**Background**
Builders of robots and automatic machines need a compact AC servo motor with a keyed shaft, a built-in angle encoder and two flying leads. It drives one axis and is fed by a servo drive in a cabinet. The maker builds small electric motors, and 100,000 of this one are wanted a year. Its moulds and dies open straight, with at most one side slide and no unscrewing cores.

**Goals**
- 400 W at 3000 rpm: 1.27 N m steady and 4.45 N m for short peaks. Top speed 6000 rpm.
- Full steady torque in air of 40 °C, bolted to an aluminium plate of 250 x 250 x 6 mm; at least two thirds of it at 60 °C.
- Shaft load of 245 N sideways at mid-length with 74 N along the shaft, either way. Bearing life at least 15,000 h at 3000 rpm.
- Even turning at crawling speed.
- Absolute angle within one turn.
- Mass up to 1.4 kg.
- It needn't hold a load without current.

**Constraints**
- Mounting: 60 mm square servo flange, four 5.5 mm holes on a 70 mm circle, pilot 50 h7 and 3 mm high.
- Shaft end: 14 h6, its tip 30 mm ahead of the flange face, 5 x 5 x 20 key, M4 thread in the end.
- Leads aside, at most 105 mm behind the flange face, 55 mm above the axis and 34 mm to either side.
- Drive: 310 V DC link, 2.4 A steady and 9.5 A peak per phase. Encoder supply 5 V ±5%, with one RS-485 pair.
- Leads at least 250 mm long, ending in Mini-Universal Mate-N-Lok plugs: 4 ways for power, 9 for the encoder.
- Body and lead entries to IP67, with oil splashing the shaft end. The plugs lie in a dry place.
- Air from -20 to 60 °C.

# The design

**What the numbers ask**

400 W at 314 rad/s is 1.27 N m. With 2.4 A, the winding must give at least 0.53 N m/A when hot. The peak needs 4.45 / 9.5 = 0.47 N m/A, after saturation.

The side load acts 15 mm ahead of the flange face. With bearing centres 9 and 70 mm behind it, the front bearing carries 245 x 85 / 61 = 341 N and the rear one 96 N.

**1. Magnets and length**

I choose a permanent-magnet rotor with sintered NdFeB. Ferrite has about a third of the remanence, so the 35 mm stack would become some 105 mm. That alone uses up the length allowed.

The stator has twelve teeth and the rotor ten poles. Cogging then repeats every 360 / 60 = 6°, so I split the magnets into two rows set 3° apart, and the two rows cancel most of it.

**2. One housing, closed from the rear**

A separate front flange would allow a smaller stator bore, but it adds a sealed joint between the front bearing and the stator. I make flange and housing one piece, so the finished rotor goes in from behind. Its 32 mm front bearing must pass the stator, which sets the bore at 32.5 mm. The taped rotor is 31.8 mm across, leaving an air gap of 0.35 mm.

The housing is aluminium A380, about 0.2 kg. Cast iron would add over 0.3 kg and break the mass limit.

**3. A stator that opens for winding**

Each tooth carries 65 turns of 0.5 mm wire. Only about 0.5 mm remains between neighbouring coils, too little for a winding needle. So the yoke is sheared behind each slot down to a 0.6 mm hinge, and right through behind one. The bonded stack opens into a chain, is wound, and closes again.

The winding should give about 0.55 N m/A hot, or 1.32 N m at 2.4 A. Liners and moulded end pieces keep the copper off the iron.

The housing is shrunk on with 0.08 mm. At 95 °C aluminium has outgrown steel by about 0.04 mm over this diameter, so half the grip is left.

**4. Rotor**

Two bonded packs of 35 sheets are pressed on the shaft and keyed. One key position serves both, because it lies half the stagger off a rib and the second pack is turned over.

At 6000 rpm a 2.4 g magnet pulls outward with 0.0024 x 0.0145 x 628² = 14 N. Its bond of about 125 mm² sees 0.11 MPa. Glass tape is the second hold.

**5. Bearings**

- **Front:** 6002. With 90 N from the wave washer its equivalent load is 0.56 x 341 + 1.9 x 90 = 362 N. At a rating of 5.6 kN that gives (5600 / 362)³ = 3,700 million turns, or 20,500 h. A thin 15 x 24 x 5 bearing, rated near 2 kN, would last about 1,000 h.
- **Rear:** 6000, fixed in the shield. Under 96 N sideways and 90 + 74 N along the shaft it carries about 308 N, which gives some 18,000 h at 4.6 kN.

The front bearing slides, since housing and shaft differ by about 0.045 mm over the bearing span when hot. The 90 N washer outpushes a 74 N pull. An O-ring in the seat stops the sliding ring from knocking and creeping.

**6. Encoder without bearings of its own**

A packaged encoder with two 5 mm bearings and a 10 mm coupling would add 20 mm, making 111 mm. Instead, a hub on the shaft carries a glass code disc, and its screw carries a magnet. Sensors on the board, not in the model yet, read both. The fixed rear bearing keeps the disc's gap constant.

**7. Outlets on top, leads forward**

Side outlets would break the 34 mm limit. A 7 mm lead leaving upward from the base, bent at four diameters, would reach 60 mm above the axis, 12 mm higher than the outlet itself. Both leads therefore leave toward the flange, and nothing sticks out behind. Each is about 300 mm long with its plug.

Inside the power outlet, three sockets meet three pins moulded into the base, so the lead arrives as one set with its cap. A shroud guides the plug before the pins enter. The earth core has its own screw on bare metal and the longest loop, so it parts last.

A crimped ring on each lead takes a pull. The encoder's ring is a hexagon between ribs and takes a twist too.

**8. Sealing**

A double-lip seal runs on the hardened 15 mm track of the shaft. O-rings close both spigots of the shield. Moulded gaskets lie under the outlets and rubber bushes grip the leads. The screws of shield and cover stand outside the O-rings.

**Making**

- **Housing, shield, cover:** die cast, with one slide for the cover's well, then machined on seats and threads, and painted. Turned end faces carry 0.4 mm of stock.
- **Laminations:** stamped from varnish-coated strip and bonded in the die. The stator's rim is ground after winding.
- **Shaft:** turned, milled, hardened at the seal track, ground between centres.
- **Outlets, insulators, encoder carrier:** injection moulded with draft and at most one slide. The gland's threads are cut afterwards.
- **Gaskets and bushes:** compression moulded.
- **Hub screw:** cold headed. **Hub:** turned. **Pins:** cut from wire.
- **Bought:** bearings, seal, O-rings, magnets, code disc, the other screws, plugs.

**Assembly**

1. Bond, open, insulate and wind the stator; close, varnish and grind it.
2. Press guide pin and dowel into the housing, heat it and slide the stator to its step.
3. Fit the power base, earth screw and power cap. Solder the connection board from the open rear.
4. Press the packs on the shaft; bond and tape the magnets; balance.
5. Press on front bearing, shield with rear bearing, and encoder hub. No pressing force passes through the balls.
6. Lay shim, wave washer and O-ring in the front seat. Slide the rotor in and screw the shield down over its dowel.
7. Centre the code disc while the shaft turns; fit carrier and board.
8. Drop the small board plug of the encoder lead through the cover's well, connect it, and close cover and outlet.
9. Fit seal and key, attach the plugs, test.

For service, the encoder outlet comes off before the power cap: its gland nut overhangs one of the cap's screws.

**Check against the brief**

- **Steady torque at 40 °C:** to be tested. Copper loss is 3 x 2.4² x 2.3 Ω = 40 W cold and about 57 W hot. I estimate 62 W in all, a frame at 95 °C and a winding at 130 °C.
- **Two thirds at 60 °C:** to be tested. The frame may then rise 35 K, not 55 K, which allows 64% of the loss and about three quarters of the torque.
- **Peak torque:** to be tested. I estimate 4.5 N m with warm magnets, which is hardly any margin. If it falls short, the stack must grow, with fewer turns; 14 mm of length are free.
- **6000 rpm:** to be tested. Back EMF is about 213 V, against 310 / √2 = 219 V from the drive, so little torque is left there. Whether the drive can weaken the field is still to be asked.
- **Shaft load:** met. 245 N x 24 mm bends the 15 mm seat with 18 MPa, or 54 MPa at a notch factor of 3; C45 endures over 200 MPa.
- **Bearing life:** met for fatigue by calculation, 18,000 h at the worse bearing against 15,000 h, with 90 N from the washer. Above about 104 N it would miss, so that force needs a tolerance. The grease must be named, and its life at 95 °C is to be tested.
- **Even turning, absolute angle, encoder supply and data:** to be tested.
- **Mass:** met, about 1.2 kg of 1.4 kg.
- **Size:** met. 91 mm (of 105) behind the flange face, 48.9 mm (of 55) above the axis at the gland nut, 30.6 mm (of 34) to the side at the encoder outlet's tower.
- **Flange, plugs, lead length:** met. 60 mm square, four 5.5 mm holes on 70 mm, pilot 50 h7 x 3; 4 and 9 ways; about 300 mm against 250 mm.
- **Shaft end:** key and M4 met. The shaft is 14 mm thick over its first 25 mm, up to a step; the buyer must say whether the hub fits.
- **IP67, oil at the shaft end, and running at -20 °C:** to be tested. The plugs aren't sealed.
- **No holding without current:** met; there is no brake.

Still open:

- The loosest shrink fit lets go at about 115 °C, 20 K above the expected frame temperature. If the frame proves hotter, the fit must be tightened.
- The winding has no temperature sensor, so the drive's overload model must guard it. The buyer hasn't confirmed that it can; if not, a sensor must be added.
- The power lead leaves 43 mm behind the flange face. On a wide machine plate it must turn aside within that length; a bend at four diameters takes 28 + 3.5 = 31.5 mm.

design.py (build123d, millimetres) builds the pieces and their assembly, and ends with product, the parts list, where each made piece names the folder of its shop programs. Its other words: bodies: what moves as one, the first standing still; joins: how the copies of a body hold; joints: a tree, each at 0 in the pose drawn; cables: drawn only; order: each copy with the way it comes from, and how far; show: about six seconds of the product at work; stands: false if it is held, hung or bolted down; mounted: what a wall, door or bench holds; part_of: the larger machine; in_place: wound, tied or threaded where it sits; carries: the load of its use; yearly: how many are made in a year; spec: the ratings, loads, sizes and flows of such a product; drives: what moves each axis; tools: tool points with their payload; tolerances: datums, sizes and fits that matter, by piece. Part 1 of 3:

FILE: design.py
"""AC servo motor, 60 mm flange, 400 W, 3000 rpm, with oil seal, keyed shaft and flying leads."""
import math
from functools import cache

from build123d import *


# Pieces on the motor's axis are built along z, which runs rearward from the flange face, with y up.
# The outlets are built with z up and y toward the flange.

# ---------------------------------------------------------------- mounting face
FRAME = 60
AXIS_HEIGHT = FRAME / 2
FLANGE_T = 7.5
FLANGE_CORNER = 5
FLANGE_EDGE = 0.8
BOLT_CIRCLE = 70  # 60 mm servo flange: PCD 70, four M5 bolts
BOLT_HOLE = 5.5
PILOT_D = 50  # h7 register of the 60 mm servo flange
PILOT_H = 3
PILOT_RECESS = (15.5, 22, 2)  # inner radius, outer radius, depth

# ---------------------------------------------------------------- housing
HOUSING_L = 74.5  # with shield and cover, 91 from the flange face
BODY_DRAFT = 0.55
CHANNEL = 20.1  # axis to the walls of the corner channels, which leave 9.4 round each M5 bolt for its head and washer
CHANNEL_R = 30.2  # floor of the channels
LOBE_R = 2
CHANNEL_FILLET = 1.2
STOCK = 0.4  # left on cast faces that are machined
CORE_DRAFT = 1.2
CAST_FILLET = 0.8
FRONT_WALL = 3
FRONT_BOSS_R, FRONT_BOSS_Z = 19, 12.5
RIBS, RIB_T, RIB_TOP, RIB_FILLET = 6, 2.4, 11, 0.6
SPIGOT_BORE = 55.2  # takes the shield, and lets the stator pass
COIL_BORE, COIL_BORE_Z = 54, 12.8  # its step stops the stator
LEAD_IN = 0.5  # chamfer of seats and shaft ends
SEAL_OD, SEAL_W = 25, 4
SEAL_DEPTH = SEAL_W + 0.3
SHAFT_WAY = 21
SCREW_OUT, SCREW_ACROSS = 26.5, 16.8  # corner screws of shield and cover, as two mirrored pinwheels
SHIELD_THREAD = 9
TIP_RELIEF = (3, 1.5)  # room for the tips of the cover screws
DOWEL_D, DOWEL_L, DOWEL_SUNK, DOWEL_HOLE, DOWEL_AT = 2, 8, 4.5, 2.2, (26.9, -12.8)  # ISO 2338; the shield fits one way round
SEAT_Y = 29  # milled seat of the power outlet
OUTLET_Z = 57  # middle of the power outlet
PIN_SLOT = (19, 7.5)  # way of the phase pins
PIN_SLOT_Z = 64
EARTH_X, EARTH_Z = 9, 56.5
OUTLET_THREAD = 3.4

# ---------------------------------------------------------------- rear shield
SHIELD_T = 4
SHIELD_INSET = 0.7
SPIGOT_L = 5
SPIGOT_PLAY, SPIGOT_CHAMFER = 0.03, 0.4
SPIGOT_INSIDE_R = 24.2
REAR_SPIGOT_D, REAR_SPIGOT_BORE, REAR_SPIGOT_L = 49, 42, 4
CORD, GROOVE_W, GROOVE_DEPTH = 1.5, 2, 1.15  # O-ring grooves
GROOVE_LAND = 1.2
FRONT_RING_BORE, REAR_RING_BORE = 52, 46  # O-rings as sold; the grooves stretch them by 2%
REAR_BOSS_R = 15.8
REAR_SEAT_FIT = 0.01  # M6: the bearing, of clearance C3, is pressed in
CIRCLIP_GROOVE = (27.2, 1.3, 1.8)  # DIN 472, 26: diameter, width, land
BOARD_SCREW_R, BOARD_SCREW_ANGLES = 18, (90, 215, 325)  # uneven, so that the encoder fits one way
M3_CLEAR, M25_CLEAR, M2_CLEAR, M16_CLEAR = 3.4, 2.9, 2.3, 1.8

# ---------------------------------------------------------------- encoder cover
COVER_Z = HOUSING_L + SHIELD_T
COVER_H = 12.5
COVER_INSET = 0.75
COVER_DRAFT = 1.5
COVER_SKIRT = 5.8
PANEL_H, PANEL_MID, PANEL_CORNER, PANEL_ROUND = 11.8, 22.2, 19.6, 4
BROW_H, BROW_HALF = 11, 20
DISC_R, DISC_FLANK = 19, 0.8
POCKET_FLOOR = 5
POCKET_SIDE, POCKET_BACK, POCKET_R = 12.6, 21.9, 4
POCKET_DRAFT = 3
TOWER_LEFT, TOWER_RIGHT, TOWER_TOP = -30.6, -7.2, 33.7
TOWER_KNEE, TOWER_FOOT, TOWER_BLEND = 29, (-23, 20.5), 2
TOWER_NOSE, NOSE_GAP, NOSE_BOTTOM = 4.3, 0.4, 24.5
COVER_BORE = REAR_SPIGOT_D + 0.06
COVER_BORE_L = REAR_SPIGOT_L + 0.5
COVER_ROOM = [(24.05, COVER_BORE_L), (23.9, 7), (21, 10)]  # radius and height of the room inside
HIDDEN_POCKET = (6.8, 4.3)  # for the shield screw under the tower
TRAY, TRAY_DEPTH = (14.2, 10.1, 1.9), 2.2  # hollow in the tower's top, inside the gasket's groove: width, length, cut corner
WELL_X, WELL_Z, WELL, WELL_DEPTH = -16.7, 6.6, (8, 2.4), 24  # lets the encoder lead's plug pass
WELL_SLEEVE = (7.2, 1.8, 0.4, 13)  # flattened sleeving on the cores, which lines the well: width, thickness, wall, length
TOWER_THREAD = 4.4

# ---------------------------------------------------------------- power outlet
POWER_W, POWER_L, POWER_CORNER = 34, 33.5, 2
POWER_SCREWS = (28, 29)
BASE_T, BASE_FLOOR = 3.2, 1.4
BASE_LIP = (1, 1.2)  # thickness, height
COLLAR_L, COLLAR_PLAY = 1.9, 0.2  # fills the housing's slot, and carries the phase pins
PHASE_PIN_D, PHASE_PIN_BEND = 1, 1.3
PHASE_PITCH, PHASE_PIN_Z, PHASE_PIN_TOP = 6, 63.3, 5.9  # the top is counted from the seat
SHROUD_T, SHROUD_TOP, SHROUD_PLAY = 1, 6.9, 0.2  # round the pins; it guides the insert before they enter
INSERT, INSERT_H, INSERT_Z = (16.4, 4.4, 1.2), 8, 1.7  # the cap's plug: width, length, the two cut corners that key it
INSERT_POST, INSERT_FIT, INSERT_BOSS = (2, 4), 0.05, 3.8  # two posts, pressed into bosses under the cap's roof
POST_SLOT = 0.5  # one boss has a slot, longer than its post by this
PHASE_SOCKET = (2.2, 7, 1.3)  # diameter, length, and the hole in front of it
EARTH_WINDOW = (17, 6.4)
POWER_FLANGE_T = 3.6
POWER_CAP_H = 15.8
POWER_BODY = (29.6, 28.6)
POWER_BULGE = 1.4
POWER_LEAN = 6.5
POWER_RIDGE, POWER_DROP = -2.4, 2
POWER_FACET = [(14.2, -11, 9), (13.5, 10, POWER_CAP_H), (12, -12, 14)]  # three points of the facet on each flank
POWER_SCALLOP = (2.6, 3.7)
POWER_ROOM = (24, 24, 2.7)  # width, length, cut corner
POWER_WALL = 2
POWER_GASKET = (28, 28, 3.9)  # middle line: width, length, cut corner
POWER_GASKET_SECTION, POWER_GROOVE = (1.2, 1.25), (1.8, 1)  # width, height
POWER_LEAD_D, POWER_LEAD_Z = 7, 8.9
POWER_BUSH_BORE, POWER_BUSH_L, POWER_BUSH_STOP = 9.2, 3.5, 1.2
BUSH_SQUEEZE, BUSH_BARB = 0.15, 0.25  # on its radius: of the body, and how much more of its two barbs
DIMPLE = (1.4, 0.2, 3.3)  # diameter, depth, place
POWER_GATE_Y = -9  # its mark shows on the right of the cap's flange
PIP_H, PIP_GRIP = 0.6, 0.05  # pips keep each gasket in the middle of its groove, and from dropping out
DRAFT = 1  # mouldings
MOULD_FILLET, GROOVE_FILLET = 0.8, 0.3  # inside corners of mouldings

# ---------------------------------------------------------------- encoder outlet
SIGNAL_X, SIGNAL_Z = -19, 81.7
SIGNAL_W, SIGNAL_L, SIGNAL_CORNER = 22.2, 15, 1.2
SIGNAL_SCREWS = (18.4, 11.4)
SIGNAL_FLANGE_T = 3.4
SIGNAL_CAP_H = 14.2
SIGNAL_BODY = (16.6, 13)
SIGNAL_LEAN = 3
SIGNAL_RIDGE, SIGNAL_DROP = -1, 1.2
SIGNAL_KNEE, SIGNAL_FACET = 10, 1  # height from which the rear and the flanks lean in, and by how much
SIGNAL_BULGE = 0.7
SIGNAL_SCALLOP = (1.9, 2.7)
SIGNAL_ROOM = (12.4, 8.4, 1.3)
SIGNAL_WALL = 1.5
SIGNAL_MARK = (1.6, 0.1, 7)  # round mark on the rear face: diameter, depth, height
SIGNAL_CRIMP = (6.5, 5.2, 2.5)  # hexagon ring on the jacket, against pull and twist: across flats, bore as crimped, length
CRIMP_CHEEK = (1.2, 6, 0.05)  # the two ribs that key it: thickness, lower edge, play
SIGNAL_GASKET = (15.8, 11.7, 2.3)
SIGNAL_GASKET_SECTION, SIGNAL_GROOVE = (0.9, 1.4), (1.5, 1.1)  # width, height
SIGNAL_LEAD_D, SIGNAL_LEAD_X, SIGNAL_LEAD_Z = 5.5, -1.6, 8.8
NECK_D, NECK_PITCH, NECK_END = 10, 0.75, 11.8  # M10 x 0.75
NECK_RIB = (1.2, 7.4, 0.9)  # width, end, height
NECK_BORE, NECK_BORE_L = 7.4, 3
NUT_D, NUT_GRIP_L, NUT_NOSE_D, NUT_FLATS, NUT_L = 12.8, 4.6, 11.8, 11, 7.2
NUT_FLUTES, NUT_FLUTE_DEPTH = 48, 0.25
NUT_THREAD_L, NUT_CORE, NUT_FLOOR, NUT_HOLE = 4.2, 9.3, 5.4, 5.9
NUT_CONE = 0.6  # slope of the floor that closes the bush on the lead
GLAND_SQUEEZE = 0.5
NUT_Y = 8.8

# ---------------------------------------------------------------- labels
LABEL_T = 0.1
CAUTION_LABEL = (20, 12, 0.8)  # width, height, corner
RATING_LABEL, RATING_Z = (50, 25, 0.8), 48  # on the left flank

# ---------------------------------------------------------------- plugs: Mini-Universal Mate-N-Lok
PLUG_PITCH = 4.14
SILO_W, SILO_L, SILO_BORE, SILO_KEY = 3.6, 11.5, 2.7, 1.6
POWER_KEYS = {0: [(1, 1), (1, -1)], 3: [(1, 1), (1, -1)]}  # way, and the corners of its silo that are rounded off
SIGNAL_KEYS = {1: [(1, 1), (-1, 1)], 2: [(-1, 1)], 3: [(1, 1), (1, -1)], 5: [(-1, 1), (-1, -1)]}
SQUARE_BORE = 2.3  # the mouths of the power plug
PLUG_RIB, THUMB_PAD = (0.8, 0.5, 3), (5.4, 0.8, 1.5)  # at the power plug's rear corners, and on the latches: width, height, length
POWER_PLUG_L, SIGNAL_PLUG_L, PLUG_RIM = 20.5, 23.7, 1.4
CONTACT_PIN, CONTACT_FROM, CONTACT_TO = 1.3, 1, 17
LATCH_W, LATCH_T, LATCH_GAP, LATCH_FROM, LATCH_TO = 3.4, 1.3, 1.5, 6, 19.5
BOOT = (17.4, 18.4)
BOOT_TAIL = (12.2, 12.4)
BOOT_STEPS = (6, 15, 24)  # end of the mouth, of the taper, of the tail
BOOT_GRIP = 3.7
BOOT_STRETCH = 0.4  # over the plug, and over the lead
BOOT_WALL = 2
BOOT_DIMPLE = (4, 0.6)
BOOT_RECESS, BOOT_NOTCH = (0.9, 1.5), 6.4  # in the mouth: rim, depth; width of the rim's gap at the latch
BOOT_SEAM = (0.3, 0.15)
SLEEVE = (8.4, 6.2, 20, 0.6)  # heat-shrink: over the jacket, over the cores, length, wall
SLEEVE_AT, SLEEVE_YAW = (-60.3, -75, 5.2), 4
SIGNAL_PLUG_AT, SIGNAL_PLUG_YAW, SIGNAL_PLUG_ROLL = (-6.2, -120.8, 11.2), 49, 15
POWER_PLUG_AT, POWER_PLUG_YAW, POWER_PLUG_ROLL = (-25.2, -126.8, 6.8), 60, 30

# ---------------------------------------------------------------- stator
TEETH, OPEN_JOINT = 12, 8
HINGE_T, HINGE_L, HINGE_RELIEF, JOINT_CUT = 0.6, 1.6, 0.4, 0.02  # the cuts are sheared, and close up in the housing
OPEN_NOTCH = (2.4, 1.2)  # length and width of its punch, which bites as deep into the rim as a hinge's relief is wide
STATOR_OD, STATOR_BORE = 55, 32.5
SHRINK_FIT = 0.08  # 0.04 of it is left in a frame at 95 C, and the tightest and loosest pairs let go at 185 and 115 C
STATOR_SHEET, STATOR_SHEETS = 0.35, 100
STACK_L = STATOR_SHEET * STATOR_SHEETS  # bonded under a gauge to +-0.2
STACK_Z = 20
STACK_END = STACK_Z + STACK_L
TOOTH_W, TOOTH_TIP, TOOTH_ROOT = 4, 17.2, 24.4  # width; axis to the back of its tip, and to the yoke
SLOT_MOUTH, SLOT_CORNER = 2.8, 0.3
PEG_R, PEG_D, PEG_L, PEG_HOLE = 25.2, 1.1, 1.2, 1.2  # one behind each tooth
GUIDE_PIN_D, GUIDE_PIN_BORE, GUIDE_PIN_L, GUIDE_PIN_Z = 2, 1.2, 4, 50  # ISO 8752 spring pin: clocks the stator as it slides into the hot housing
GUIDE_GROOVE, GUIDE_PIN_TIP = (2.2, 26.5), 26.7  # along the top of the stack: width, axis to its floor; axis to the pin
LINER_T, LINER_FLAP, LINER_PROUD = 0.2, 3.2, 2.3  # it wraps one side of a coil, and leaves 2.5 of creepage to the iron at both ends
COIL_TURNS, COIL_WIRE = 65, 0.5  # grade 2, laid in layers; 2.3 ohms a phase; the enamelled wire fills 73% of the coil
COIL_IN, COIL_OUT, COIL_GAP = 17.45, 24.15, 0.54  # two flaps lie between neighbours
BRIDGE_H, BRIDGE_ROUND = 3, 0.7
FRONT_INSULATOR_R, REAR_INSULATOR_R, INSULATOR_H, INSULATOR_GAP = 26.4, 26.8, 7, 0.3
INSULATOR_CHEEK = (0.9, 7.8, 5.4)  # holds the coil at the bore: thickness, width, height
PIN_D, PIN_L, PIN_SUNK, PIN_CHAMFER = 0.8, 7.3, 2.4, 0.15
PIN_OUT, PIN_ACROSS = 25.3, 2.5  # their solder clears the housing by 1.4
STANDOFF_D, STANDOFF_H, STANDOFF_AT = 1.4, 2.3, (25.4, 4.5)
RING_BOARD_OD, RING_BOARD_BORE, RING_BOARD_T, RING_BOARD_HOLE = 53.7, 36, 1.6, 1.1
RING_BOARD_Z = STACK_END + INSULATOR_H + STANDOFF_H
PHASE_PAD_Y, PHASE_PAD_HOLE = 19.6, 1.3

# ---------------------------------------------------------------- rotor
POLES, MAGNET_ROWS, STAGGER = 10, 2, 3
ROTOR_SHEET, ROTOR_SHEETS = 0.5, 70
CORE_R, CORE_BORE, CORE_FIT = 13.2, 16, 0.04
CORE_RIB = (0.8, 0.5)  # between the magnets: width, height
CORE_KEY, CORE_KEY_RELIEF = (2.95, 0.9), 0.8  # a tab in the bore, half the stagger off a rib: the second pack is turned over
CORE_KEYWAY = (3, 6.9)  # width, axis to its floor
MAGNET_T, MAGNET_EDGE, MAGNET_SPAN = 2.5, 1.9, 31.6  # with the winding: 0.58 N m/A cold, 0.55 hot, and 213 V at top speed
MAGNET_L = STACK_L / MAGNET_ROWS - 0.1
BAND_T = 0.2
BALANCE_D, BALANCE_BORE, BALANCE_T = 28, 16.1, 2

# ---------------------------------------------------------------- encoder
HUB_NOSE_D, HUB_BODY_D, HUB_FLANGE_D, HUB_BOSS_D = 13.5, 17, 26, 14.5
HUB_BORE_L, HUB_WEB, HUB_FLANGE_T, HUB_FIT = 3.4, 1.5, 1.4, 0.02  # pressed on the shaft
HUB_PILOT, HUB_NECK = 4, (3.96, 1.2)  # the hole that centres the screw, and the screw's neck: diameter, length
CODE_DISC = (26, 14.8, 0.6)  # outside, bore, thickness; the bore leaves room to centre its lines on the turning shaft, to 0.005
CODE_TRACK_R = 10.7
SENSE_MAGNET = (5, 1.5)  # gives 85 mT at the angle sensor
HUB_POCKET = 12  # room for a 7 mm socket
CARRIER_WALL, CARRIER_H, CARRIER_BOSS, CARRIER_PLAY = 1.6, 5.1, 5, 0.15
CARRIER_FLAT = 20.4  # keeps the gate's scar clear of the shield
CARRIER_PIN_D, CARRIER_PIN_R, CARRIER_PIN_ANGLES = 1.4, 19.3, (25, 270)
ENCODER_BOARD_D, ENCODER_BOARD_T, ENCODER_BOARD_PIN_HOLE, BOARD_SCREW_HOLE = 42, 1, 1.6, 2.2
ENCODER_BOARD_Z = COVER_Z + CARRIER_H
SOCKET = (7.8, 4.5, 1.55)  # Molex Pico-EZmate, 5 ways; mated from above
BOARD_PLUG, SOCKET_PITCH = (6.8, 4.1, 1.2), 1.2
SOCKET_X, SOCKET_MOUTH = -13.8, 9

# ---------------------------------------------------------------- shaft and bearings
FRONT_BEARING = (15, 32, 9, 20.4)  # 6002: bore, outside, width, over the inner ring
REAR_BEARING = (10, 26, 8, 15.1)  # 6000
BALL_SHARE, BALL_PLAY = 0.58, 0.02  # a ball's diameter over the bearing's section
FRONT_BEARING_Z, REAR_BEARING_Z = 4.5, 66
CREEP_RING_BORE, CREEP_RING_Z = 31.5, 8.5  # O-ring in the front seat: it keeps the sliding ring from knocking and creeping round
WAVE_OD, WAVE_ID, WAVE_T, WAVE_H = 31.6, 26.4, 0.45, 1.7  # as fitted; it is 3 high when free, and outpushes the rated axial load
SHIM = (31.9, 22, 0.3)  # DIN 988; keeps the wave washer off the aluminium
FRONT_SEAT_FLOOR = FRONT_BEARING_Z - WAVE_H - SHIM[2]
CIRCLIP = (1.2, 2.8, 4.7, 2, 5.3)  # DIN 472, 26: thickness, width at the back, at the lugs, plier holes, gap
SHAFT_D, SHAFT_OUT = 14, 30  # h6 shaft end of the 60 mm servo flange
SHAFT_STEP, STEP_LEAD_IN = -5, (0.15, 0.6)  # a square stop for the hub, 2 clear of the seal; the taper behind it: rise, length
JOURNAL_FIT = 0.01
COLLAR_D, REAR_SHOULDER_D = 19, 13
RELIEF_W, RELIEF_DEPTH = 1.3, 0.2
SHAFT_END = REAR_BEARING_Z + REAR_BEARING[2] + HUB_BORE_L - 0.3
KEY_W, KEY_L, KEY_FLOOR = 5, 20, 4  # DIN 6885, 5 x 5
KEYWAY_W = KEY_W - 0.03  # P9
FRONT_THREAD, REAR_THREAD = 15, 7.5  # M4 and M3
FRONT_CENTRE, REAR_CENTRE = 5.5, 4.2  # 60 degree centres for the grinder

# ---------------------------------------------------------------- screws: thread, pitch, length, head, its height, drive, washer
SHIELD_SCREW = (3, 0.5, 12, 5.5, 3, 2.5, 1)
COVER_SCREW = (2.5, 0.45, 10, 4.5, 2.5, 2, 0.6)
POWER_SCREW = (2, 0.4, 10, 4, 1.6, 2.1, 0.5)
BOARD_SCREW = (2, 0.4, 10, 4, 1.6, 2.1, 0)
SIGNAL_SCREW = (1.6, 0.35, 8, 3.2, 1.3, 1.7, 0.8)
EARTH_SCREW = (3, 0.5, 4, 5.6, 2.4, 3, 0.7)
HUB_SCREW = (3, 0.5, 8, 7, 3)  # a hexagon head, 7 across flats, that holds the encoder's magnet

# ---------------------------------------------------------------- earth terminal and strain relief
TERMINAL_RING, TERMINAL_BARREL = (5.7, 3.2, 0.75), (3.3, 4.2, 4.8)  # outside, hole, thickness; outside, start, length
POWER_CORE_D, SIGNAL_CORE_D = 1.5, 0.7  # 0.5 mm2 and 0.08 mm2
CRIMP_RING = (8.4, 6.6, 2.5)  # holds the power lead against a pull: diameter, bore as crimped, length

BOTTOM = (Align.CENTER, Align.CENTER, Align.MIN)
TOP = (Align.CENTER, Align.CENTER, Align.MAX)


def slope(angle):
    return math.tan(math.radians(angle))


def polar(radius, angle):
    return radius * math.cos(math.radians(angle)), radius * math.sin(math.radians(angle))


def pinwheel(x, y):
    """A point and its three copies at quarter turns."""
    return [(x, y), (-y, x), (-x, -y), (y, -x)]


def corners(width, length):
    return [(i * width / 2, j * length / 2) for i, j in ((1, 1), (-1, 1), (-1, -1), (1, -1))]


BOLT_HOLES = pinwheel(*polar(BOLT_CIRCLE / 2, 45))
SHIELD_SCREWS = pinwheel(SCREW_OUT, SCREW_ACROSS)
COVER_SCREWS = pinwheel(SCREW_ACROSS, SCREW_OUT)
BOARD_SCREWS = [polar(BOARD_SCREW_R, angle) for angle in BOARD_SCREW_ANGLES]
OUTLET_HOLES = [(x, OUTLET_Z - y) for x, y in corners(*POWER_SCREWS)]  # x, z on the housing
TOWER_HOLES = [(SIGNAL_X + x, SIGNAL_Z - COVER_Z - y) for x, y in corners(*SIGNAL_SCREWS)]  # x, z on the cover


# ================================================================ sketches
def half_section(points):
    """What is revolved about z: a polygon of (radius, z)."""
    with BuildSketch(Plane.XZ) as sketch:
        with BuildLine():
            Polyline(*points, close=True)
        make_face()
    return sketch.sketch


def flat_polygon(points, plane=Plane.XY):
    with BuildSketch(plane) as sketch:
        with BuildLine():
            Polyline(*points, close=True)
        make_face()
    return sketch.sketch


def body_outline(inset, z):
    """The motor's section: a square whose corners are cleared for the mounting bolts."""
    across, between = FRAME - 2 * inset, 2 * (CHANNEL - inset)
    with BuildSketch(Plane.XY.offset(z)) as sketch:
        Circle(CHANNEL_R - inset)
        Rectangle(across, across, mode=Mode.INTERSECT)
        Rectangle(across, between)
        Rectangle(between, across)
        by_radius = sketch.vertices().sort_by(lambda v: math.hypot(v.X, v.Y))
        fillet(by_radius[-8:], LOBE_R - inset / 2)
        fillet([v for v in sketch.vertices() if abs(math.hypot(v.X, v.Y) - (CHANNEL_R - inset)) < 1e-4], CHANNEL_FILLET + inset)
    return sketch.sketch


def octagon(width, length, corner, grow=0.0, z=0.0):
    """A rectangle with cut corners, grown evenly all round."""
    with BuildSketch(Plane.XY.offset(z)) as sketch:
        Rectangle(width + 2 * grow, length + 2 * grow)
        chamfer(sketch.vertices(), corner + grow * (2 - math.sqrt(2)))
    return sketch.sketch


def frame(middle, width, z=0.0):
    """A band along the middle line of a gasket."""
    return octagon(*middle, width / 2, z) - octagon(*middle, -width / 2, z)


def gasket_groove(middle, size):
    """The room of a gasket, open toward -z."""
    with BuildPart() as groove:
        extrude(frame(middle, size[0]), amount=size[1])
        fillet(groove.edges().group_by(Axis.Z)[-1], GROOVE_FILLET)
    return groove.part


def above(edges, z=0.0):
    """The edges whose middle lies higher than z."""
    return [edge for edge in edges if edge.center().Z > z + 1e-4]


def up_plane(x, y, z):
    """A plane on the top of the motor, facing up."""
    return Plane(origin=(x, y, z), x_dir=(1, 0, 0), z_dir=(0, 1, 0))


def drilled(diameter, depth, core):
    """Section of a blind tapped hole that goes down from z = 0: thread, the drill's run-out, and its point."""
    under = depth + 1.6 * (diameter - core)
    return half_section([(0, 0), (diameter / 2, 0), (diameter / 2, -depth), (core / 2, -depth), (core / 2, -under), (0, -under - 0.3 * core)])


@cache
def tapped_hole(diameter, depth, core):
    with BuildPart() as hole:
        revolve(drilled(diameter, depth, core), axis=Axis.Z)
    return hole.part


# ================================================================ housing
@cache
def housing_casting():
    """The housing as it leaves the die, with stock on its seats."""
    front, rear = -STOCK, HOUSING_L + STOCK
    boss_top, seat_floor = FRONT_BOSS_Z, FRONT_SEAT_FLOOR
    mouth, seat, seal = STATOR_OD / 2 - 0.2, FRONT_BEARING[1] / 2 - 0.3, SEAL_OD / 2 - 0.3
    seal_floor, way = SEAL_DEPTH - PILOT_H - STOCK, SHAFT_WAY / 2 - STOCK
    inner, outer, deep = PILOT_RECESS
    with BuildPart() as casting:
        with BuildSketch(Plane.XY.offset(FLANGE_EDGE)) as flange:
            RectangleRounded(FRAME, FRAME, FLANGE_CORNER)
        extrude(amount=FLANGE_T - FLANGE_EDGE, taper=BODY_DRAFT)
        fillet(casting.faces().sort_by(Axis.Z)[-1].edges(), FLANGE_EDGE)
        extrude(flange.sketch, amount=front - FLANGE_EDGE, taper=30)
        extrude(body_outline(0, FLANGE_EDGE), amount=rear - FLANGE_EDGE, taper=BODY_DRAFT)
        # pilot, with a recess that keeps its wall even
        with BuildSketch(Plane.XZ) as pilot:
            with BuildLine():
                Polyline((0, front), (PILOT_D / 2 + 1, front), (PILOT_D / 2 + 0.55, front - 0.5), (PILOT_D / 2 + STOCK, -PILOT_H - STOCK), (outer + 0.3, -PILOT_H - STOCK),
                         (outer - 0.5, deep - PILOT_H), (inner + 0.5, deep - PILOT_H), (inner - 0.3, -PILOT_H - STOCK), (0, -PILOT_H - STOCK), close=True)
            make_face()
            fillet([v for v in pilot.vertices() if abs(v.Y - deep + PILOT_H) < 1e-6], CAST_FILLET)
        revolve(axis=Axis.Z)
        # room for stator and rotor, round the boss of the front bearing
        with BuildSketch(Plane.XZ) as room:
            with BuildLine():
                Polyline((0, rear), (mouth, rear), (mouth - (rear - FRONT_WALL) * slope(CORE_DRAFT), FRONT_WALL), (FRONT_BOSS_R + 0.7, FRONT_WALL),
                         (FRONT_BOSS_R, boss_top), (seat, boss_top), (seat - 0.5, seat_floor + STOCK), (way, seat_floor + STOCK), (way - 0.3, seal_floor),
                         (seal - 0.3, seal_floor), (seal, -PILOT_H - STOCK), (0, -PILOT_H - STOCK), close=True)
            make_face()
            fillet([v for v in room.vertices() if abs(v.Y - FRONT_WALL) < 1e-6], 2 * CAST_FILLET)
            fillet([v for v in room.vertices() if FRONT_BOSS_R > v.X > way + 1 and 0 < v.Y < FRONT_BEARING_Z], CAST_FILLET)
        revolve(axis=Axis.Z, mode=Mode.SUBTRACT)
        with BuildSketch(Plane.XY.offset(FRONT_WALL - 1)):
            with PolarLocations((FRONT_BOSS_R + mouth) / 2 - 0.3, RIBS):
                Rectangle(mouth - FRONT_BOSS_R + 2, RIB_T + 0.8)
        extrude(amount=RIB_TOP - FRONT_WALL + 1, taper=POCKET_DRAFT)
        fillet(above(casting.edges(Select.NEW), FRONT_WALL - 0.1), RIB_FILLET)
    return casting.part


# Turned profiles of the housing, as (radius, z).
HOUSING_BORE = [(SPIGOT_BORE / 2 + 0.35, HOUSING_L), (SPIGOT_BORE / 2, HOUSING_L - 1), (SPIGOT_BORE / 2, STACK_END + 1.5), (STATOR_OD / 2, STACK_END + 1),
                (STATOR_OD / 2, STACK_Z), (COIL_BORE / 2, STACK_Z), (COIL_BORE / 2, COIL_BORE_Z)]
FRONT_SEAT_R = FRONT_BEARING[1] / 2
FRONT_SEAT = [(FRONT_SEAT_R + LEAD_IN, FRONT_BOSS_Z), (FRONT_SEAT_R, FRONT_BOSS_Z - LEAD_IN), (FRONT_SEAT_R, FRONT_SEAT_FLOOR), (SHAFT_WAY / 2, FRONT_SEAT_FLOOR)]
CREEP_GROOVE_R = FRONT_SEAT_R + GROOVE_DEPTH
SEAL_SEAT = [(SEAL_OD / 2 + 0.25, -PILOT_H), (SEAL_OD / 2, 0.7 - PILOT_H), (SEAL_OD / 2, SEAL_DEPTH - PILOT_H), (SHAFT_WAY / 2, SEAL_DEPTH - PILOT_H),
             (SHAFT_WAY / 2, FRONT_SEAT_FLOOR)]
PILOT = [(PILOT_D / 2 - LEAD_IN, -PILOT_H), (PILOT_D / 2, LEAD_IN - PILOT_H), (PILOT_D / 2, 0)]
DOWEL_BORE = [(DOWEL_D - 0.1, DOWEL_SUNK + 1.5), (DOWEL_D, DOWEL_SUNK + 0.5)]  # drilled, then reamed
SEAT_FRONT = OUTLET_Z - POWER_L / 2 - 0.3


def make_housing():
    with BuildPart() as housing:
        add(housing_casting())
        split(bisect_by=Plane.XY.offset(HOUSING_L), keep=Keep.BOTTOM)
        revolve(half_section([(0, -FRAME), (0, -PILOT_H), *PILOT, (FRAME, 0), (FRAME, -FRAME)]), axis=Axis.Z, mode=Mode.SUBTRACT)
        for bore in (HOUSING_BORE, FRONT_SEAT, SEAL_SEAT):
            revolve(half_section([(0, bore[0][1]), *bore, (0, bore[-1][1])]), axis=Axis.Z, mode=Mode.SUBTRACT)
        with Locations((0, 0, CREEP_RING_Z)):
            Cylinder(CREEP_GROOVE_R, GROOVE_W, mode=Mode.SUBTRACT)
        with Locations((*DOWEL_AT, HOUSING_L)):
            for diameter, depth in DOWEL_BORE:
                Cylinder(diameter / 2, depth, align=TOP, mode=Mode.SUBTRACT)
        with Locations(*BOLT_HOLES):
            Cylinder(BOLT_HOLE / 2, FLANGE_T, align=BOTTOM, mode=Mode.SUBTRACT)
        with Locations(*[(x, y, HOUSING_L) for x, y in SHIELD_SCREWS]):
            add(tapped_hole(3, SHIELD_THREAD, 2.5), mode=Mode.SUBTRACT)
        with Locations(*[(x, y, HOUSING_L) for x, y in COVER_SCREWS]):
            Cylinder(TIP_RELIEF[0] / 2, TIP_RELIEF[1], align=TOP, mode=Mode.SUBTRACT)
        # seat of the power outlet, with the pins' slot, its four screws, the earth screw and the stator's pin
        with Locations((0, SEAT_Y, SEAT_FRONT)):
            Box(2 * CHANNEL, 2, HOUSING_L, align=(Align.CENTER, Align.MIN, Align.MIN), mode=Mode.SUBTRACT)
        with BuildSketch(up_plane(0, SEAT_Y, PIN_SLOT_Z)):
            SlotOverall(*PIN_SLOT)
        extrude(amount=-5, mode=Mode.SUBTRACT)
        with Locations(*[up_plane(x, SEAT_Y, z) for x, z in OUTLET_HOLES]):
            add(tapped_hole(2, OUTLET_THREAD, 1.6), mode=Mode.SUBTRACT)
        with Locations(up_plane(EARTH_X, SEAT_Y, EARTH_Z)):
            Cylinder(EARTH_SCREW[0] / 2, 5, align=TOP, mode=Mode.SUBTRACT)
        with Locations(up_plane(0, SEAT_Y, GUIDE_PIN_Z)):
            Cylinder(GUIDE_PIN_D / 2, GUIDE_PIN_L, align=TOP, mode=Mode.SUBTRACT)
    return housing.part


# ================================================================ rear shield
REAR_SEAT_R = (REAR_BEARING[1] - REAR_SEAT_FIT) / 2
CIRCLIP_GROOVE_Z = REAR_BEARING_Z - CIRCLIP_GROOVE[1] - HOUSING_L  # its front flank
REAR_SEAT_MOUTH = CIRCLIP_GROOVE_Z - CIRCLIP_GROOVE[2]
REAR_SEAT_FLOOR = REAR_BEARING_Z + REAR_BEARING[2] - HOUSING_L
SPIGOT_R = (SPIGOT_BORE - SPIGOT_PLAY) / 2
SPIGOT_GROOVE = (SPIGOT_BORE / 2 - GROOVE_DEPTH, -SPIGOT_L + GROOVE_LAND)  # root radius, front flank
REAR_GROOVE = (COVER_BORE / 2 - GROOVE_DEPTH, SHIELD_T + REAR_SPIGOT_L - GROOVE_LAND - GROOVE_W)
REAR_SEAT = [(REAR_SEAT_R + LEAD_IN, REAR_SEAT_MOUTH), (REAR_SEAT_R, REAR_SEAT_MOUTH + LEAD_IN), (REAR_SEAT_R, REAR_SEAT_FLOOR),
             (SHAFT_WAY / 2, REAR_SEAT_FLOOR), (SHAFT_WAY / 2, SHIELD_T)]


@cache
def shield_casting():
    """The shield as it leaves the die, with stock on its seats; z = 0 is the face that seats on the housing."""
    front, rear, mouth = -STOCK, SHIELD_T + STOCK, REAR_SEAT_MOUTH - STOCK
    end, floor, seat, way = rear + REAR_SPIGOT_L, REAR_SEAT_FLOOR - STOCK, REAR_BEARING[1] / 2 - 0.3, SHAFT_WAY / 2 - STOCK
    with BuildPart() as casting:
        extrude(body_outline(SHIELD_INSET, front), amount=rear - front, taper=COVER_DRAFT)
        revolve(half_section([(SPIGOT_R + 0.5, front), (SPIGOT_R + 0.3, front - SPIGOT_L), (SPIGOT_INSIDE_R + 0.4, front - SPIGOT_L), (SPIGOT_INSIDE_R, front)]), axis=Axis.Z)
        revolve(half_section([(REAR_SPIGOT_D / 2 + 0.5, rear), (REAR_SPIGOT_D / 2 + 0.3, end), (REAR_SPIGOT_BORE / 2 - 0.3, end), (REAR_SPIGOT_BORE / 2 - 0.65, rear)]), axis=Axis.Z)
        with Locations((0, 0, mouth)):
            Cone(REAR_BOSS_R, REAR_BOSS_R + 0.6, front - mouth, align=BOTTOM)
        revolve(half_section([(0, mouth), (seat, mouth), (seat - 0.5, floor), (way - 0.45, floor), (way, rear), (0, rear)]), axis=Axis.Z, mode=Mode.SUBTRACT)
        roots = [edge for edge in casting.edges() if any(abs(edge.center().Z - z) < 1e-4 for z in (front, floor, rear)) and way + 1 < math.hypot((edge @ 0.5).X, (edge @ 0.5).Y) < SPIGOT_R + 0.55]
        fillet(roots, CAST_FILLET)
    return casting.part


def make_shield():
    end, small = SHIELD_T + REAR_SPIGOT_L, SPIGOT_CHAMFER
    with BuildPart() as shield:
        add(shield_casting())
        # front: boss, spigot and seat face
        revolve(half_section([(0, -FRAME), (0, REAR_SEAT_MOUTH), (SPIGOT_INSIDE_R - 1, REAR_SEAT_MOUTH), (SPIGOT_INSIDE_R - 1, -SPIGOT_L), (SPIGOT_R - small, -SPIGOT_L),
                              (SPIGOT_R, small - SPIGOT_L), (SPIGOT_R, 0), (FRAME, 0), (FRAME, -FRAME)]), axis=Axis.Z, mode=Mode.SUBTRACT)
        revolve(half_section([(0, REAR_SEAT_MOUTH), *REAR_SEAT, (0, SHIELD_T)]), axis=Axis.Z, mode=Mode.SUBTRACT)
        with Locations((0, 0, CIRCLIP_GROOVE_Z)):
            Cylinder(CIRCLIP_GROOVE[0] / 2, CIRCLIP_GROOVE[1], align=BOTTOM, mode=Mode.SUBTRACT)
        # rear: seat of the encoder carrier, spigot and face for the cover
        revolve(half_section([(0, FRAME), (0, SHIELD_T), (REAR_SPIGOT_BORE / 2, SHIELD_T), (REAR_SPIGOT_BORE / 2, end - small), (REAR_SPIGOT_BORE / 2 + small, end),
                              (REAR_SPIGOT_D / 2 - small, end), (REAR_SPIGOT_D / 2, end - small), (REAR_SPIGOT_D / 2, SHIELD_T), (FRAME, SHIELD_T), (FRAME, FRAME)]), axis=Axis.Z, mode=Mode.SUBTRACT)
        for root, z in (SPIGOT_GROOVE, REAR_GROOVE):
            revolve(half_section([(root, z), (root + 2, z), (root + 2, z + GROOVE_W), (root, z + GROOVE_W)]), axis=Axis.Z, mode=Mode.SUBTRACT)
        for places, diameter in ((SHIELD_SCREWS, M3_CLEAR), (COVER_SCREWS, 2.5), (BOARD_SCREWS, 2), ([DOWEL_AT], DOWEL_HOLE)):
            with Locations(*places):
                Hole(diameter / 2)
    return shield.part


# ================================================================ encoder cover
def rear_panel():
    """A square with bowed sides."""
    ends, middles = pinwheel(PANEL_CORNER, -PANEL_CORNER), pinwheel(PANEL_MID, 0)
    with BuildSketch(Plane.XY.offset(PANEL_H)) as sketch:
        with BuildLine():
            for k in range(4):
                ThreePointArc(ends[k], middles[k], ends[(k + 1) % 4])
        make_face()
        fillet(sketch.vertices(), PANEL_ROUND)
    return sketch.sketch


def screw_pocket(mirrored, quarter, z):
    """A corner notch round one screw: at the top right for the cover's, mirrored in the diagonal for the shield's."""
    side = 16
    x, y = (POCKET_BACK, POCKET_SIDE) if mirrored else (POCKET_SIDE, POCKET_BACK)
    with BuildPart() as pocket:
        with BuildSketch(Plane.XY.offset(z)):
            with Locations(pinwheel(x + side / 2, y + side / 2)[quarter]):
                RectangleRounded(side, side, POCKET_R)
        extrude(amount=COVER_H, taper=-POCKET_DRAFT)
        if z:
            fillet(pocket.faces().sort_by(Axis.Z)[0].edges(), CAST_FILLET)
    return pocket.part


def tower_outline():
    top, root = TOWER_TOP + STOCK, FRAME / 2 - COVER_INSET - 0.5
    with BuildSketch() as sketch:
        with BuildLine():
            Polyline((TOWER_RIGHT, root + TOWER_BLEND), (TOWER_RIGHT, top), (TOWER_LEFT, top), (TOWER_LEFT, TOWER_KNEE), TOWER_FOOT,
                     (TOWER_FOOT[0] + 3, TOWER_FOOT[1] - 2), (TOWER_RIGHT + TOWER_BLEND, TOWER_FOOT[1] - 2), (TOWER_RIGHT + TOWER_BLEND, root))
            RadiusArc((TOWER_RIGHT + TOWER_BLEND, root), (TOWER_RIGHT, root + TOWER_BLEND), TOWER_BLEND)
        make_face()
    return sketch.sketch


@cache
def cover_room():
    """The encoder's room, with a lead-in for the O-ring."""
    mouth = COVER_BORE / 2
    with BuildPart() as room:
        revolve(half_section([(0, 0), (mouth + 0.4, 0), (mouth - 0.2, 1.1), *COVER_ROOM, (0, COVER_ROOM[-1][1])]), axis=Axis.Z)
        fillet(above(room.edges().filter_by(GeomType.CIRCLE), COVER_BORE_L), CAST_FILLET)
    return room.part


@cache
def cover_well():
    """The tray in the tower's top, and the well that leads from it into the room."""
    top = TOWER_TOP + STOCK
    with BuildPart() as well:
        with BuildSketch(up_plane(SIGNAL_X, top, SIGNAL_Z - COVER_Z)) as tray:
            add(octagon(*TRAY))
            fillet(tray.vertices(), 1)
        extrude(amount=-TRAY_DEPTH - STOCK, taper=DRAFT)
        fillet(well.faces().sort_by(Axis.Y)[0].edges(), 0.5)
        with BuildSketch(up_plane(WELL_X, top, WELL_Z)):
            SlotOverall(*WELL)
        extrude(amount=-WELL_DEPTH, taper=DRAFT)
    return well.part


@cache
def hidden_pocket():
    diameter, depth = HIDDEN_POCKET
    with BuildPart() as pocket:
        Cone(diameter / 2, diameter / 2 - 0.35, depth, align=BOTTOM)
        fillet(pocket.edges().sort_by(Axis.Z)[-1], 0.5)
    return pocket.part


@cache
def cover_casting():
    """The cover as it leaves the die; z = 0 is the face that seats on the shield."""
    half = FRAME / 2 - COVER_INSET
    with BuildPart() as casting:
        # skirt, bevels and rear panel; the brow fills the top bevel
        with BuildSketch(Plane.XY.offset(COVER_SKIRT)) as skirt:
            RectangleRounded(2 * half, 2 * half, PANEL_ROUND + 2)
        extrude(amount=-COVER_SKIRT)
        loft([skirt.sketch, rear_panel()], ruled=True)
        with Locations((0, PANEL_CORNER - 2, 0)):
            Box(2 * BROW_HALF, FRAME, BROW_H, align=(Align.CENTER, Align.MIN, Align.MIN))
        extrude(body_outline(COVER_INSET + 0.02, 0), amount=COVER_H, taper=COVER_DRAFT, mode=Mode.INTERSECT)
        with Locations((0, 0, PANEL_H)):
            Cone(DISC_R, DISC_R - DISC_FLANK, COVER_H - PANEL_H, align=BOTTOM)
        fillet([edge for edge in casting.edges().filter_by(GeomType.CIRCLE) if abs(edge.radius - DISC_R) < 1e-4], CAST_FILLET)
        # pockets for its own screws, and notches round three of the shield's
        for quarter in range(4):
            add(screw_pocket(False, quarter, POCKET_FLOOR), mode=Mode.SUBTRACT)
        for quarter in (0, 2, 3):
            add(screw_pocket(True, quarter, 0), mode=Mode.SUBTRACT)
        # tower, whose nose reaches forward over the shield
        extrude(tower_outline(), amount=BROW_H, taper=DRAFT)
        with BuildSketch() as nose:
            add(tower_outline())
            add(body_outline(SHIELD_INSET - NOSE_GAP, 0), mode=Mode.SUBTRACT)
            with Locations((0, NOSE_BOTTOM)):
                Rectangle(2 * FRAME, FRAME, align=(Align.CENTER, Align.MAX), mode=Mode.SUBTRACT)
        extrude(nose.sketch, amount=-TOWER_NOSE, taper=COVER_DRAFT)
        with Locations((*COVER_SCREWS[1], POCKET_FLOOR)):
            Cone(3, 3.4, COVER_H - POCKET_FLOOR, align=BOTTOM, mode=Mode.SUBTRACT)
        with Locations(SHIELD_SCREWS[1]):
            add(hidden_pocket(), mode=Mode.SUBTRACT)
            Cone(HIDDEN_POCKET[0] / 2 + 0.45, HIDDEN_POCKET[0] / 2 + 0.2, TOWER_NOSE, align=TOP, mode=Mode.SUBTRACT)
        add(cover_room(), mode=Mode.SUBTRACT)
        add(cover_well(), mode=Mode.SUBTRACT)
    return casting.part


def make_cover():
    with BuildPart() as cover:
        add(cover_casting())
        Cylinder(COVER_BORE / 2, COVER_BORE_L, align=BOTTOM, mode=Mode.SUBTRACT)
        with Locations(*COVER_SCREWS):
            Cylinder(M25_CLEAR / 2, POCKET_FLOOR, align=BOTTOM, mode=Mode.SUBTRACT)
        split(bisect_by=up_plane(0, TOWER_TOP, 0), keep=Keep.BOTTOM)
        with Locations(*[up_plane(x, TOWER_TOP, z) for x, z in TOWER_HOLES]):
            add(tapped_hole(1.6, TOWER_THREAD, 1.25), mode=Mode.SUBTRACT)
    return cover.part


# ================================================================ outlets
def screw_holes(spacing, diameter, height):
    """Cored holes at the four corners, with the draft of their pins."""
    with BuildPart() as holes:
        with Locations(*corners(*spacing)):
            Cone(diameter / 2, diameter / 2 + height * slope(DRAFT / 2), height, align=BOTTOM)
    return holes.part


def scallops(spacing, radii, z0, z1):
    """Hollows for the screws' heads and the driver, each open to its corner."""
    with BuildPart() as hollows:
        for x, y in corners(*spacing):
            rings = []
            for radius, z in zip(radii, (z0, z1)):
                with BuildSketch(Plane.XY.offset(z), mode=Mode.PRIVATE) as ring:
                    with Locations((x + math.copysign(3, x), y + math.copysign(3, y))):
                        RectangleRounded(6 + 2 * radius, 6 + 2 * radius, radius)
                rings.append(ring.sketch)
            loft(rings, ruled=True)
    return hollows.part


def roof(height, ridge, drop, rear):
    """Side view of what is cut off a cap: all above a top that falls from its ridge to the rear."""
    far = 2 * rear
    return flat_polygon([(-far, height), (ridge, height), (far, height - drop * (far - ridge) / (rear - ridge)), (far, 2 * height), (-far, 2 * height)], Plane.YZ)


def bowed_plan(width, length, bulge, z):
    """Plan of a cap: a rectangle whose rear side is bowed out."""
    x, y = width / 2, length / 2
    with BuildSketch(Plane.XY.offset(z)) as sketch:
        with BuildLine():
            Polyline((x, -y), (x, y), (-x, y), (-x, -y))
            ThreePointArc((-x, -y), (0, -y - bulge), (x, -y))
        make_face()
    return sketch.sketch


def flank_facets(points):
    """The plane through three points of the right flank, and its mirror image; both face outward."""
    a, b, c = map(Vector, points)
    out = (b - a).cross(c - a)
    return [Plane(origin=(side * a.X, a.Y, a.Z), z_dir=(side * out.X, out.Y, out.Z)) for side in (1, -1)]


PHASE_XS = (-PHASE_PITCH, 0, PHASE_PITCH)  # V, U, W
POST_XS = (-PHASE_PITCH / 2, PHASE_PITCH / 2)
PHASE_PIN_Y = OUTLET_Z - PHASE_PIN_Z  # on the seat


def insert_plan(grow=0.0, y=0.0, z=0.0):
    """A rectangle whose rear corners are cut, grown evenly all round."""
    width, length, corner = INSERT
    with BuildSketch(Plane((0, y, z))) as sketch:
        Rectangle(width + 2 * grow, length + 2 * grow)
        chamfer(sketch.vertices().group_by(Axis.Y)[0], corner + grow * (2 - math.sqrt(2)))
    return sketch.sketch


@cache
def power_base_cavity():
    """The socket of the power outlet, without the room of the phase pins that it is moulded round."""
    lip_t, lip_h = BASE_LIP
    with BuildPart() as base:
        with BuildSketch():
            RectangleRounded(POWER_W, POWER_L, POWER_CORNER)
        extrude(amount=BASE_T, taper=DRAFT)
        # lip that locates the cap, round a sunken floor
        extrude(octagon(*POWER_ROOM, -0.15, BASE_T), amount=lip_h, taper=POWER_LEAN)
        extrude(octagon(*POWER_ROOM, -0.15 - lip_t - 0.1, BASE_T + lip_h), amount=BASE_FLOOR - BASE_T - lip_h, taper=DRAFT, mode=Mode.SUBTRACT)
        fillet(base.edges().filter_by_position(Axis.Z, BASE_FLOOR - 0.01, BASE_FLOOR + 0.01), GROOVE_FILLET)
        # collar in the housing's slot, and the shroud above it
        with BuildSketch():
            with Locations((0, OUTLET_Z - PIN_SLOT_Z)):
                SlotOverall(PIN_SLOT[0] - COLLAR_PLAY, PIN_SLOT[1] - COLLAR_PLAY)
        extrude(amount=-COLLAR_L, taper=DRAFT)
        extrude(insert_plan(SHROUD_PLAY + SHROUD_T, PHASE_PIN_Y, BASE_FLOOR), amount=SHROUD_TOP - BASE_FLOOR, taper=DRAFT / 2)
        fillet(base.edges(Select.LAST).filter_by_position(Axis.Z, BASE_FLOOR - 0.01, BASE_FLOOR + 0.01), GROOVE_FILLET)
        extrude(insert_plan(SHROUD_PLAY + 0.05, PHASE_PIN_Y, SHROUD_TOP), amount=BASE_FLOOR - SHROUD_TOP, taper=DRAFT / 2, mode=Mode.SUBTRACT)
        # window for the earth screw and its terminal, and a hole round the stator's pin
        with BuildSketch():
            with Locations((POWER_ROOM[0] / 2 - EARTH_WINDOW[0] / 2, OUTLET_Z - EARTH_Z)):
                RectangleRounded(*EARTH_WINDOW, 0.5)
        extrude(amount=BASE_T + lip_h, taper=-DRAFT, mode=Mode.SUBTRACT)
        with Locations((0, OUTLET_Z - GUIDE_PIN_Z)):
            Cone(GUIDE_PIN_D / 2 + 0.35, GUIDE_PIN_D / 2 + 0.4, BASE_FLOOR, align=BOTTOM, mode=Mode.SUBTRACT)
        add(gasket_groove(POWER_GASKET, POWER_GROOVE), mode=Mode.SUBTRACT)
        add(screw_holes(POWER_SCREWS, M2_CLEAR, BASE_T), mode=Mode.SUBTRACT)
    return base.part


PHASE_PIN_DROP = SEAT_Y - PHASE_PAD_Y
PHASE_PIN_LEG = RING_BOARD_Z + RING_BOARD_T + 1 - PHASE_PIN_Z


def make_phase_pin():
    """It stands on the z axis, with z = 0 at the seat; its foot points rearward, through the connection board."""
    with BuildPart() as pin:
        with BuildLine() as path:
            FilletPolyline((0, 0, PHASE_PIN_TOP), (0, 0, -PHASE_PIN_DROP), (0, -PHASE_PIN_LEG, -PHASE_PIN_DROP), radius=PHASE_PIN_BEND)
        with BuildSketch(Plane.XY.offset(PHASE_PIN_TOP)):
            Circle(PHASE_PIN_D / 2)
        sweep(path=path.line)
        chamfer([end.edge() for end in pin.faces().filter_by(GeomType.PLANE)], PIN_CHAMFER)
    return pin.part

def phase_pins():
    with BuildPart() as pins:
        with Locations(*[(x, PHASE_PIN_Y) for x in PHASE_XS]):
            add(make_phase_pin())
    return pins.part


def make_power_base():
    with BuildPart() as base:
        add(power_base_cavity())
        add(phase_pins(), mode=Mode.SUBTRACT)
    return base.part


def make_power_insert():
    """It holds the lead's three sockets; its mating face lies on z = 0."""
    socket, length, mouth = PHASE_SOCKET
    post, height = INSERT_POST
    floor = INSERT_H - length
    with BuildPart() as insert:
        extrude(insert_plan(z=INSERT_H), amount=-INSERT_H, taper=DRAFT / 2)
        chamfer(insert.edges().group_by(Axis.Z)[0], LEAD_IN)
        with Locations(*[(x, 0) for x in PHASE_XS]):
            Cone(mouth / 2 + 0.4, mouth / 2, floor, align=BOTTOM, mode=Mode.SUBTRACT)
            with Locations((0, 0, floor)):
                Cylinder(socket / 2, length, align=BOTTOM, mode=Mode.SUBTRACT)
        with Locations(*[(x, 0) for x in POST_XS]):
            Cone(post / 2, post / 2 - 0.1, INSERT_H - 1.5, align=BOTTOM, mode=Mode.SUBTRACT)
            with Locations((0, 0, INSERT_H)):
                Cylinder((post + INSERT_FIT) / 2, height, align=BOTTOM)
        chamfer(insert.edges().group_by(Axis.Z)[-1], 0.3)
    return insert.part


def make_phase_socket():
    """Its mouth lies on z = 0; behind a web is the barrel that is crimped on the core."""
    outside, length, _ = PHASE_SOCKET
    with BuildPart() as socket:
        Cylinder((outside + INSERT_FIT) / 2, length, align=BOTTOM)
        Cylinder(PHASE_PIN_D / 2, length / 2, align=BOTTOM, mode=Mode.SUBTRACT)
        with Locations((0, 0, length)):
            Cylinder(POWER_CORE_D / 2, length / 2 - 0.5, align=TOP, mode=Mode.SUBTRACT)
    return socket.part


POWER_FRONT = POWER_BODY[1] / 2 - (POWER_LEAD_Z - POWER_FLANGE_T) * slope(POWER_LEAN)  # the cap's front face, at the lead
POWER_STOP = POWER_FRONT - POWER_BUSH_L - POWER_BUSH_STOP  # inner face of the lead's boss


@cache
def power_room():
    """The inside of the power cap, less the boss round the lead and the two that carry the insert."""
    boss, (post, height) = POWER_BUSH_BORE / 2 + 1.4, INSERT_POST
    with BuildPart() as room:
        extrude(octagon(*POWER_ROOM), amount=POWER_CAP_H, taper=POWER_LEAN - 1)
        extrude(roof(POWER_CAP_H - POWER_WALL, POWER_RIDGE, POWER_DROP, -POWER_BODY[1] / 2), amount=POWER_W, both=True, mode=Mode.SUBTRACT)
        fillet(above(room.edges()), MOULD_FILLET)
        with BuildSketch(Plane.XY.offset(POWER_CAP_H)):
            with Locations((0, POWER_STOP + 3 - 0.15)):
                RectangleRounded(2 * boss + 0.3, 6, 1)
        extrude(amount=POWER_LEAD_Z - boss - POWER_CAP_H, taper=DRAFT, mode=Mode.SUBTRACT)
        round_boss, slotted_boss = (Plane((x, PHASE_PIN_Y, INSERT_Z + INSERT_H - BASE_T)) for x in POST_XS)
        with Locations(round_boss):
            Cone(INSERT_BOSS / 2, INSERT_BOSS / 2 + INSERT_H * slope(DRAFT), INSERT_H, align=BOTTOM, mode=Mode.SUBTRACT)
            Cylinder(post / 2, height + 2, align=BOTTOM)
        with BuildSketch(slotted_boss):
            SlotCenterToCenter(POST_SLOT, INSERT_BOSS)
        extrude(amount=INSERT_H, taper=-DRAFT, mode=Mode.SUBTRACT)
        with BuildSketch(slotted_boss):
            SlotCenterToCenter(POST_SLOT, post)
        extrude(amount=height + 2)
        add(gasket_groove(POWER_GASKET, POWER_GROOVE))
    return room.part


@cache
def power_lead_bore():
    """Seat of the bush, and the lead's hole behind it."""
    with BuildPart() as bore:
        with Locations(up_plane(0, POWER_FRONT - POWER_BUSH_L, POWER_LEAD_Z)):
            Cone(POWER_BUSH_BORE / 2 - 0.05, POWER_BUSH_BORE / 2 + 0.05, 2 * POWER_BUSH_L - 2, align=BOTTOM)
            Cone(POWER_LEAD_D / 2 + 0.1, POWER_LEAD_D / 2 + 0.15, POWER_BUSH_STOP + 0.5, align=TOP)
    return bore.part


@cache
def power_cap_outside():
    with BuildPart() as cap:
        extrude(bowed_plan(*POWER_BODY, POWER_BULGE, POWER_FLANGE_T), amount=POWER_CAP_H - POWER_FLANGE_T, taper=POWER_LEAN)
        extrude(roof(POWER_CAP_H, POWER_RIDGE, POWER_DROP, -POWER_BODY[1] / 2 - POWER_BULGE), amount=POWER_W, both=True, mode=Mode.SUBTRACT)
        for plane in flank_facets(POWER_FACET):
            split(bisect_by=plane, keep=Keep.BOTTOM)
        add(scallops(POWER_SCREWS, POWER_SCALLOP, POWER_FLANGE_T, POWER_CAP_H), mode=Mode.SUBTRACT)
        with Locations((0, DIMPLE[2], POWER_CAP_H)):
            Cone(DIMPLE[0] / 2 - DIMPLE[1], DIMPLE[0] / 2, DIMPLE[1], align=TOP, mode=Mode.SUBTRACT)
        with BuildSketch():
            RectangleRounded(POWER_W, POWER_L, POWER_CORNER)
        extrude(amount=POWER_FLANGE_T, taper=DRAFT)
        add(screw_holes(POWER_SCREWS, M2_CLEAR, POWER_FLANGE_T), mode=Mode.SUBTRACT)
    return cap.part


def make_power_cap():
    with BuildPart() as cap:
        add(power_cap_outside())
        add(power_room(), mode=Mode.SUBTRACT)
        add(power_lead_bore(), mode=Mode.SUBTRACT)
    return cap.part


SIGNAL_STOP = SIGNAL_ROOM[1] / 2 - 0.25  # where the crimp ring bears on the cap's front wall


@cache
def signal_room():
    """The inside of the encoder cap, less the cheeks beside the crimp ring; the left one is part of the wall."""
    flats, _, length = SIGNAL_CRIMP
    thickness, edge, play = CRIMP_CHEEK
    with BuildPart() as room:
        extrude(octagon(*SIGNAL_ROOM), amount=SIGNAL_CAP_H, taper=DRAFT)
        extrude(roof(SIGNAL_CAP_H - SIGNAL_WALL, SIGNAL_RIDGE, SIGNAL_DROP, -SIGNAL_BODY[1] / 2), amount=SIGNAL_W, both=True, mode=Mode.SUBTRACT)
        fillet(above(room.edges()), GROOVE_FILLET)
        with BuildSketch(Plane.XY.offset(SIGNAL_CAP_H)):
            for side, width in ((1, thickness), (-1, 2 * thickness)):
                with Locations((SIGNAL_LEAD_X + side * (flats / 2 + play + width / 2), SIGNAL_STOP)):
                    Rectangle(width, 2 * length)
        extrude(amount=edge - SIGNAL_CAP_H, taper=DRAFT / 2, mode=Mode.SUBTRACT)
        add(gasket_groove(SIGNAL_GASKET, SIGNAL_GROOVE))
    return room.part


@cache
def signal_lead_bore():
    with BuildPart() as bore:
        with Locations(up_plane(SIGNAL_LEAD_X, NECK_END - NECK_BORE_L, SIGNAL_LEAD_Z)):
            Cone(NECK_BORE / 2 - 0.05, NECK_BORE / 2, NECK_BORE_L, align=BOTTOM)
            Cone(SIGNAL_LEAD_D / 2 + 0.1, SIGNAL_LEAD_D / 2 + 0.2, NECK_END - NECK_BORE_L - 3, align=TOP)
    return bore.part


@cache
def signal_cap_outside():
    width, length = SIGNAL_BODY
    shrink = 2 * (SIGNAL_KNEE - SIGNAL_FLANGE_T) * slope(SIGNAL_LEAN)
    with BuildPart() as cap:
        loft([bowed_plan(width, length, SIGNAL_BULGE, SIGNAL_FLANGE_T), bowed_plan(width - shrink, length - shrink, SIGNAL_BULGE, SIGNAL_KNEE),
              bowed_plan(width - shrink - 2 * SIGNAL_FACET, length - shrink - SIGNAL_FACET, SIGNAL_BULGE, SIGNAL_CAP_H + 0.1)], ruled=True)
        extrude(roof(SIGNAL_CAP_H, SIGNAL_RIDGE, SIGNAL_DROP, -length / 2), amount=SIGNAL_W, both=True, mode=Mode.SUBTRACT)
        add(scallops(SIGNAL_SCREWS, SIGNAL_SCALLOP, SIGNAL_FLANGE_T, SIGNAL_CAP_H + 0.1), mode=Mode.SUBTRACT)
        with BuildSketch():
            RectangleRounded(SIGNAL_W, SIGNAL_L, SIGNAL_CORNER)
        extrude(amount=SIGNAL_FLANGE_T, taper=DRAFT)
        mark, deep, height = SIGNAL_MARK
        with Locations(up_plane(0, -length / 2 - SIGNAL_BULGE + (height - SIGNAL_FLANGE_T) * slope(SIGNAL_LEAN) + deep, height)):
            Cone(mark / 2 + 3 * deep, mark / 2 - 3 * deep, 2 * deep, align=TOP, mode=Mode.SUBTRACT)
        # neck of the gland, with a rib on top
        with Locations(up_plane(SIGNAL_LEAD_X, NECK_END, SIGNAL_LEAD_Z)):
            Cylinder(NECK_D / 2, NECK_END - length / 2 + 2, align=TOP)
        chamfer(cap.faces().sort_by(Axis.Y)[-1].edges(), NECK_PITCH / 2)
        with BuildSketch(up_plane(SIGNAL_LEAD_X, length / 2 - 2, SIGNAL_CAP_H - 0.05 - NECK_RIB[2] / 2)):
            Rectangle(NECK_RIB[0], NECK_RIB[2])
        extrude(amount=NECK_RIB[1] - length / 2 + 2, taper=DRAFT)
        add(screw_holes(SIGNAL_SCREWS, M16_CLEAR, SIGNAL_FLANGE_T), mode=Mode.SUBTRACT)
    return cap.part


def make_signal_cap():
    with BuildPart() as cap:
        add(signal_cap_outside())
        add(signal_room(), mode=Mode.SUBTRACT)
        add(signal_lead_bore(), mode=Mode.SUBTRACT)
    return cap.part
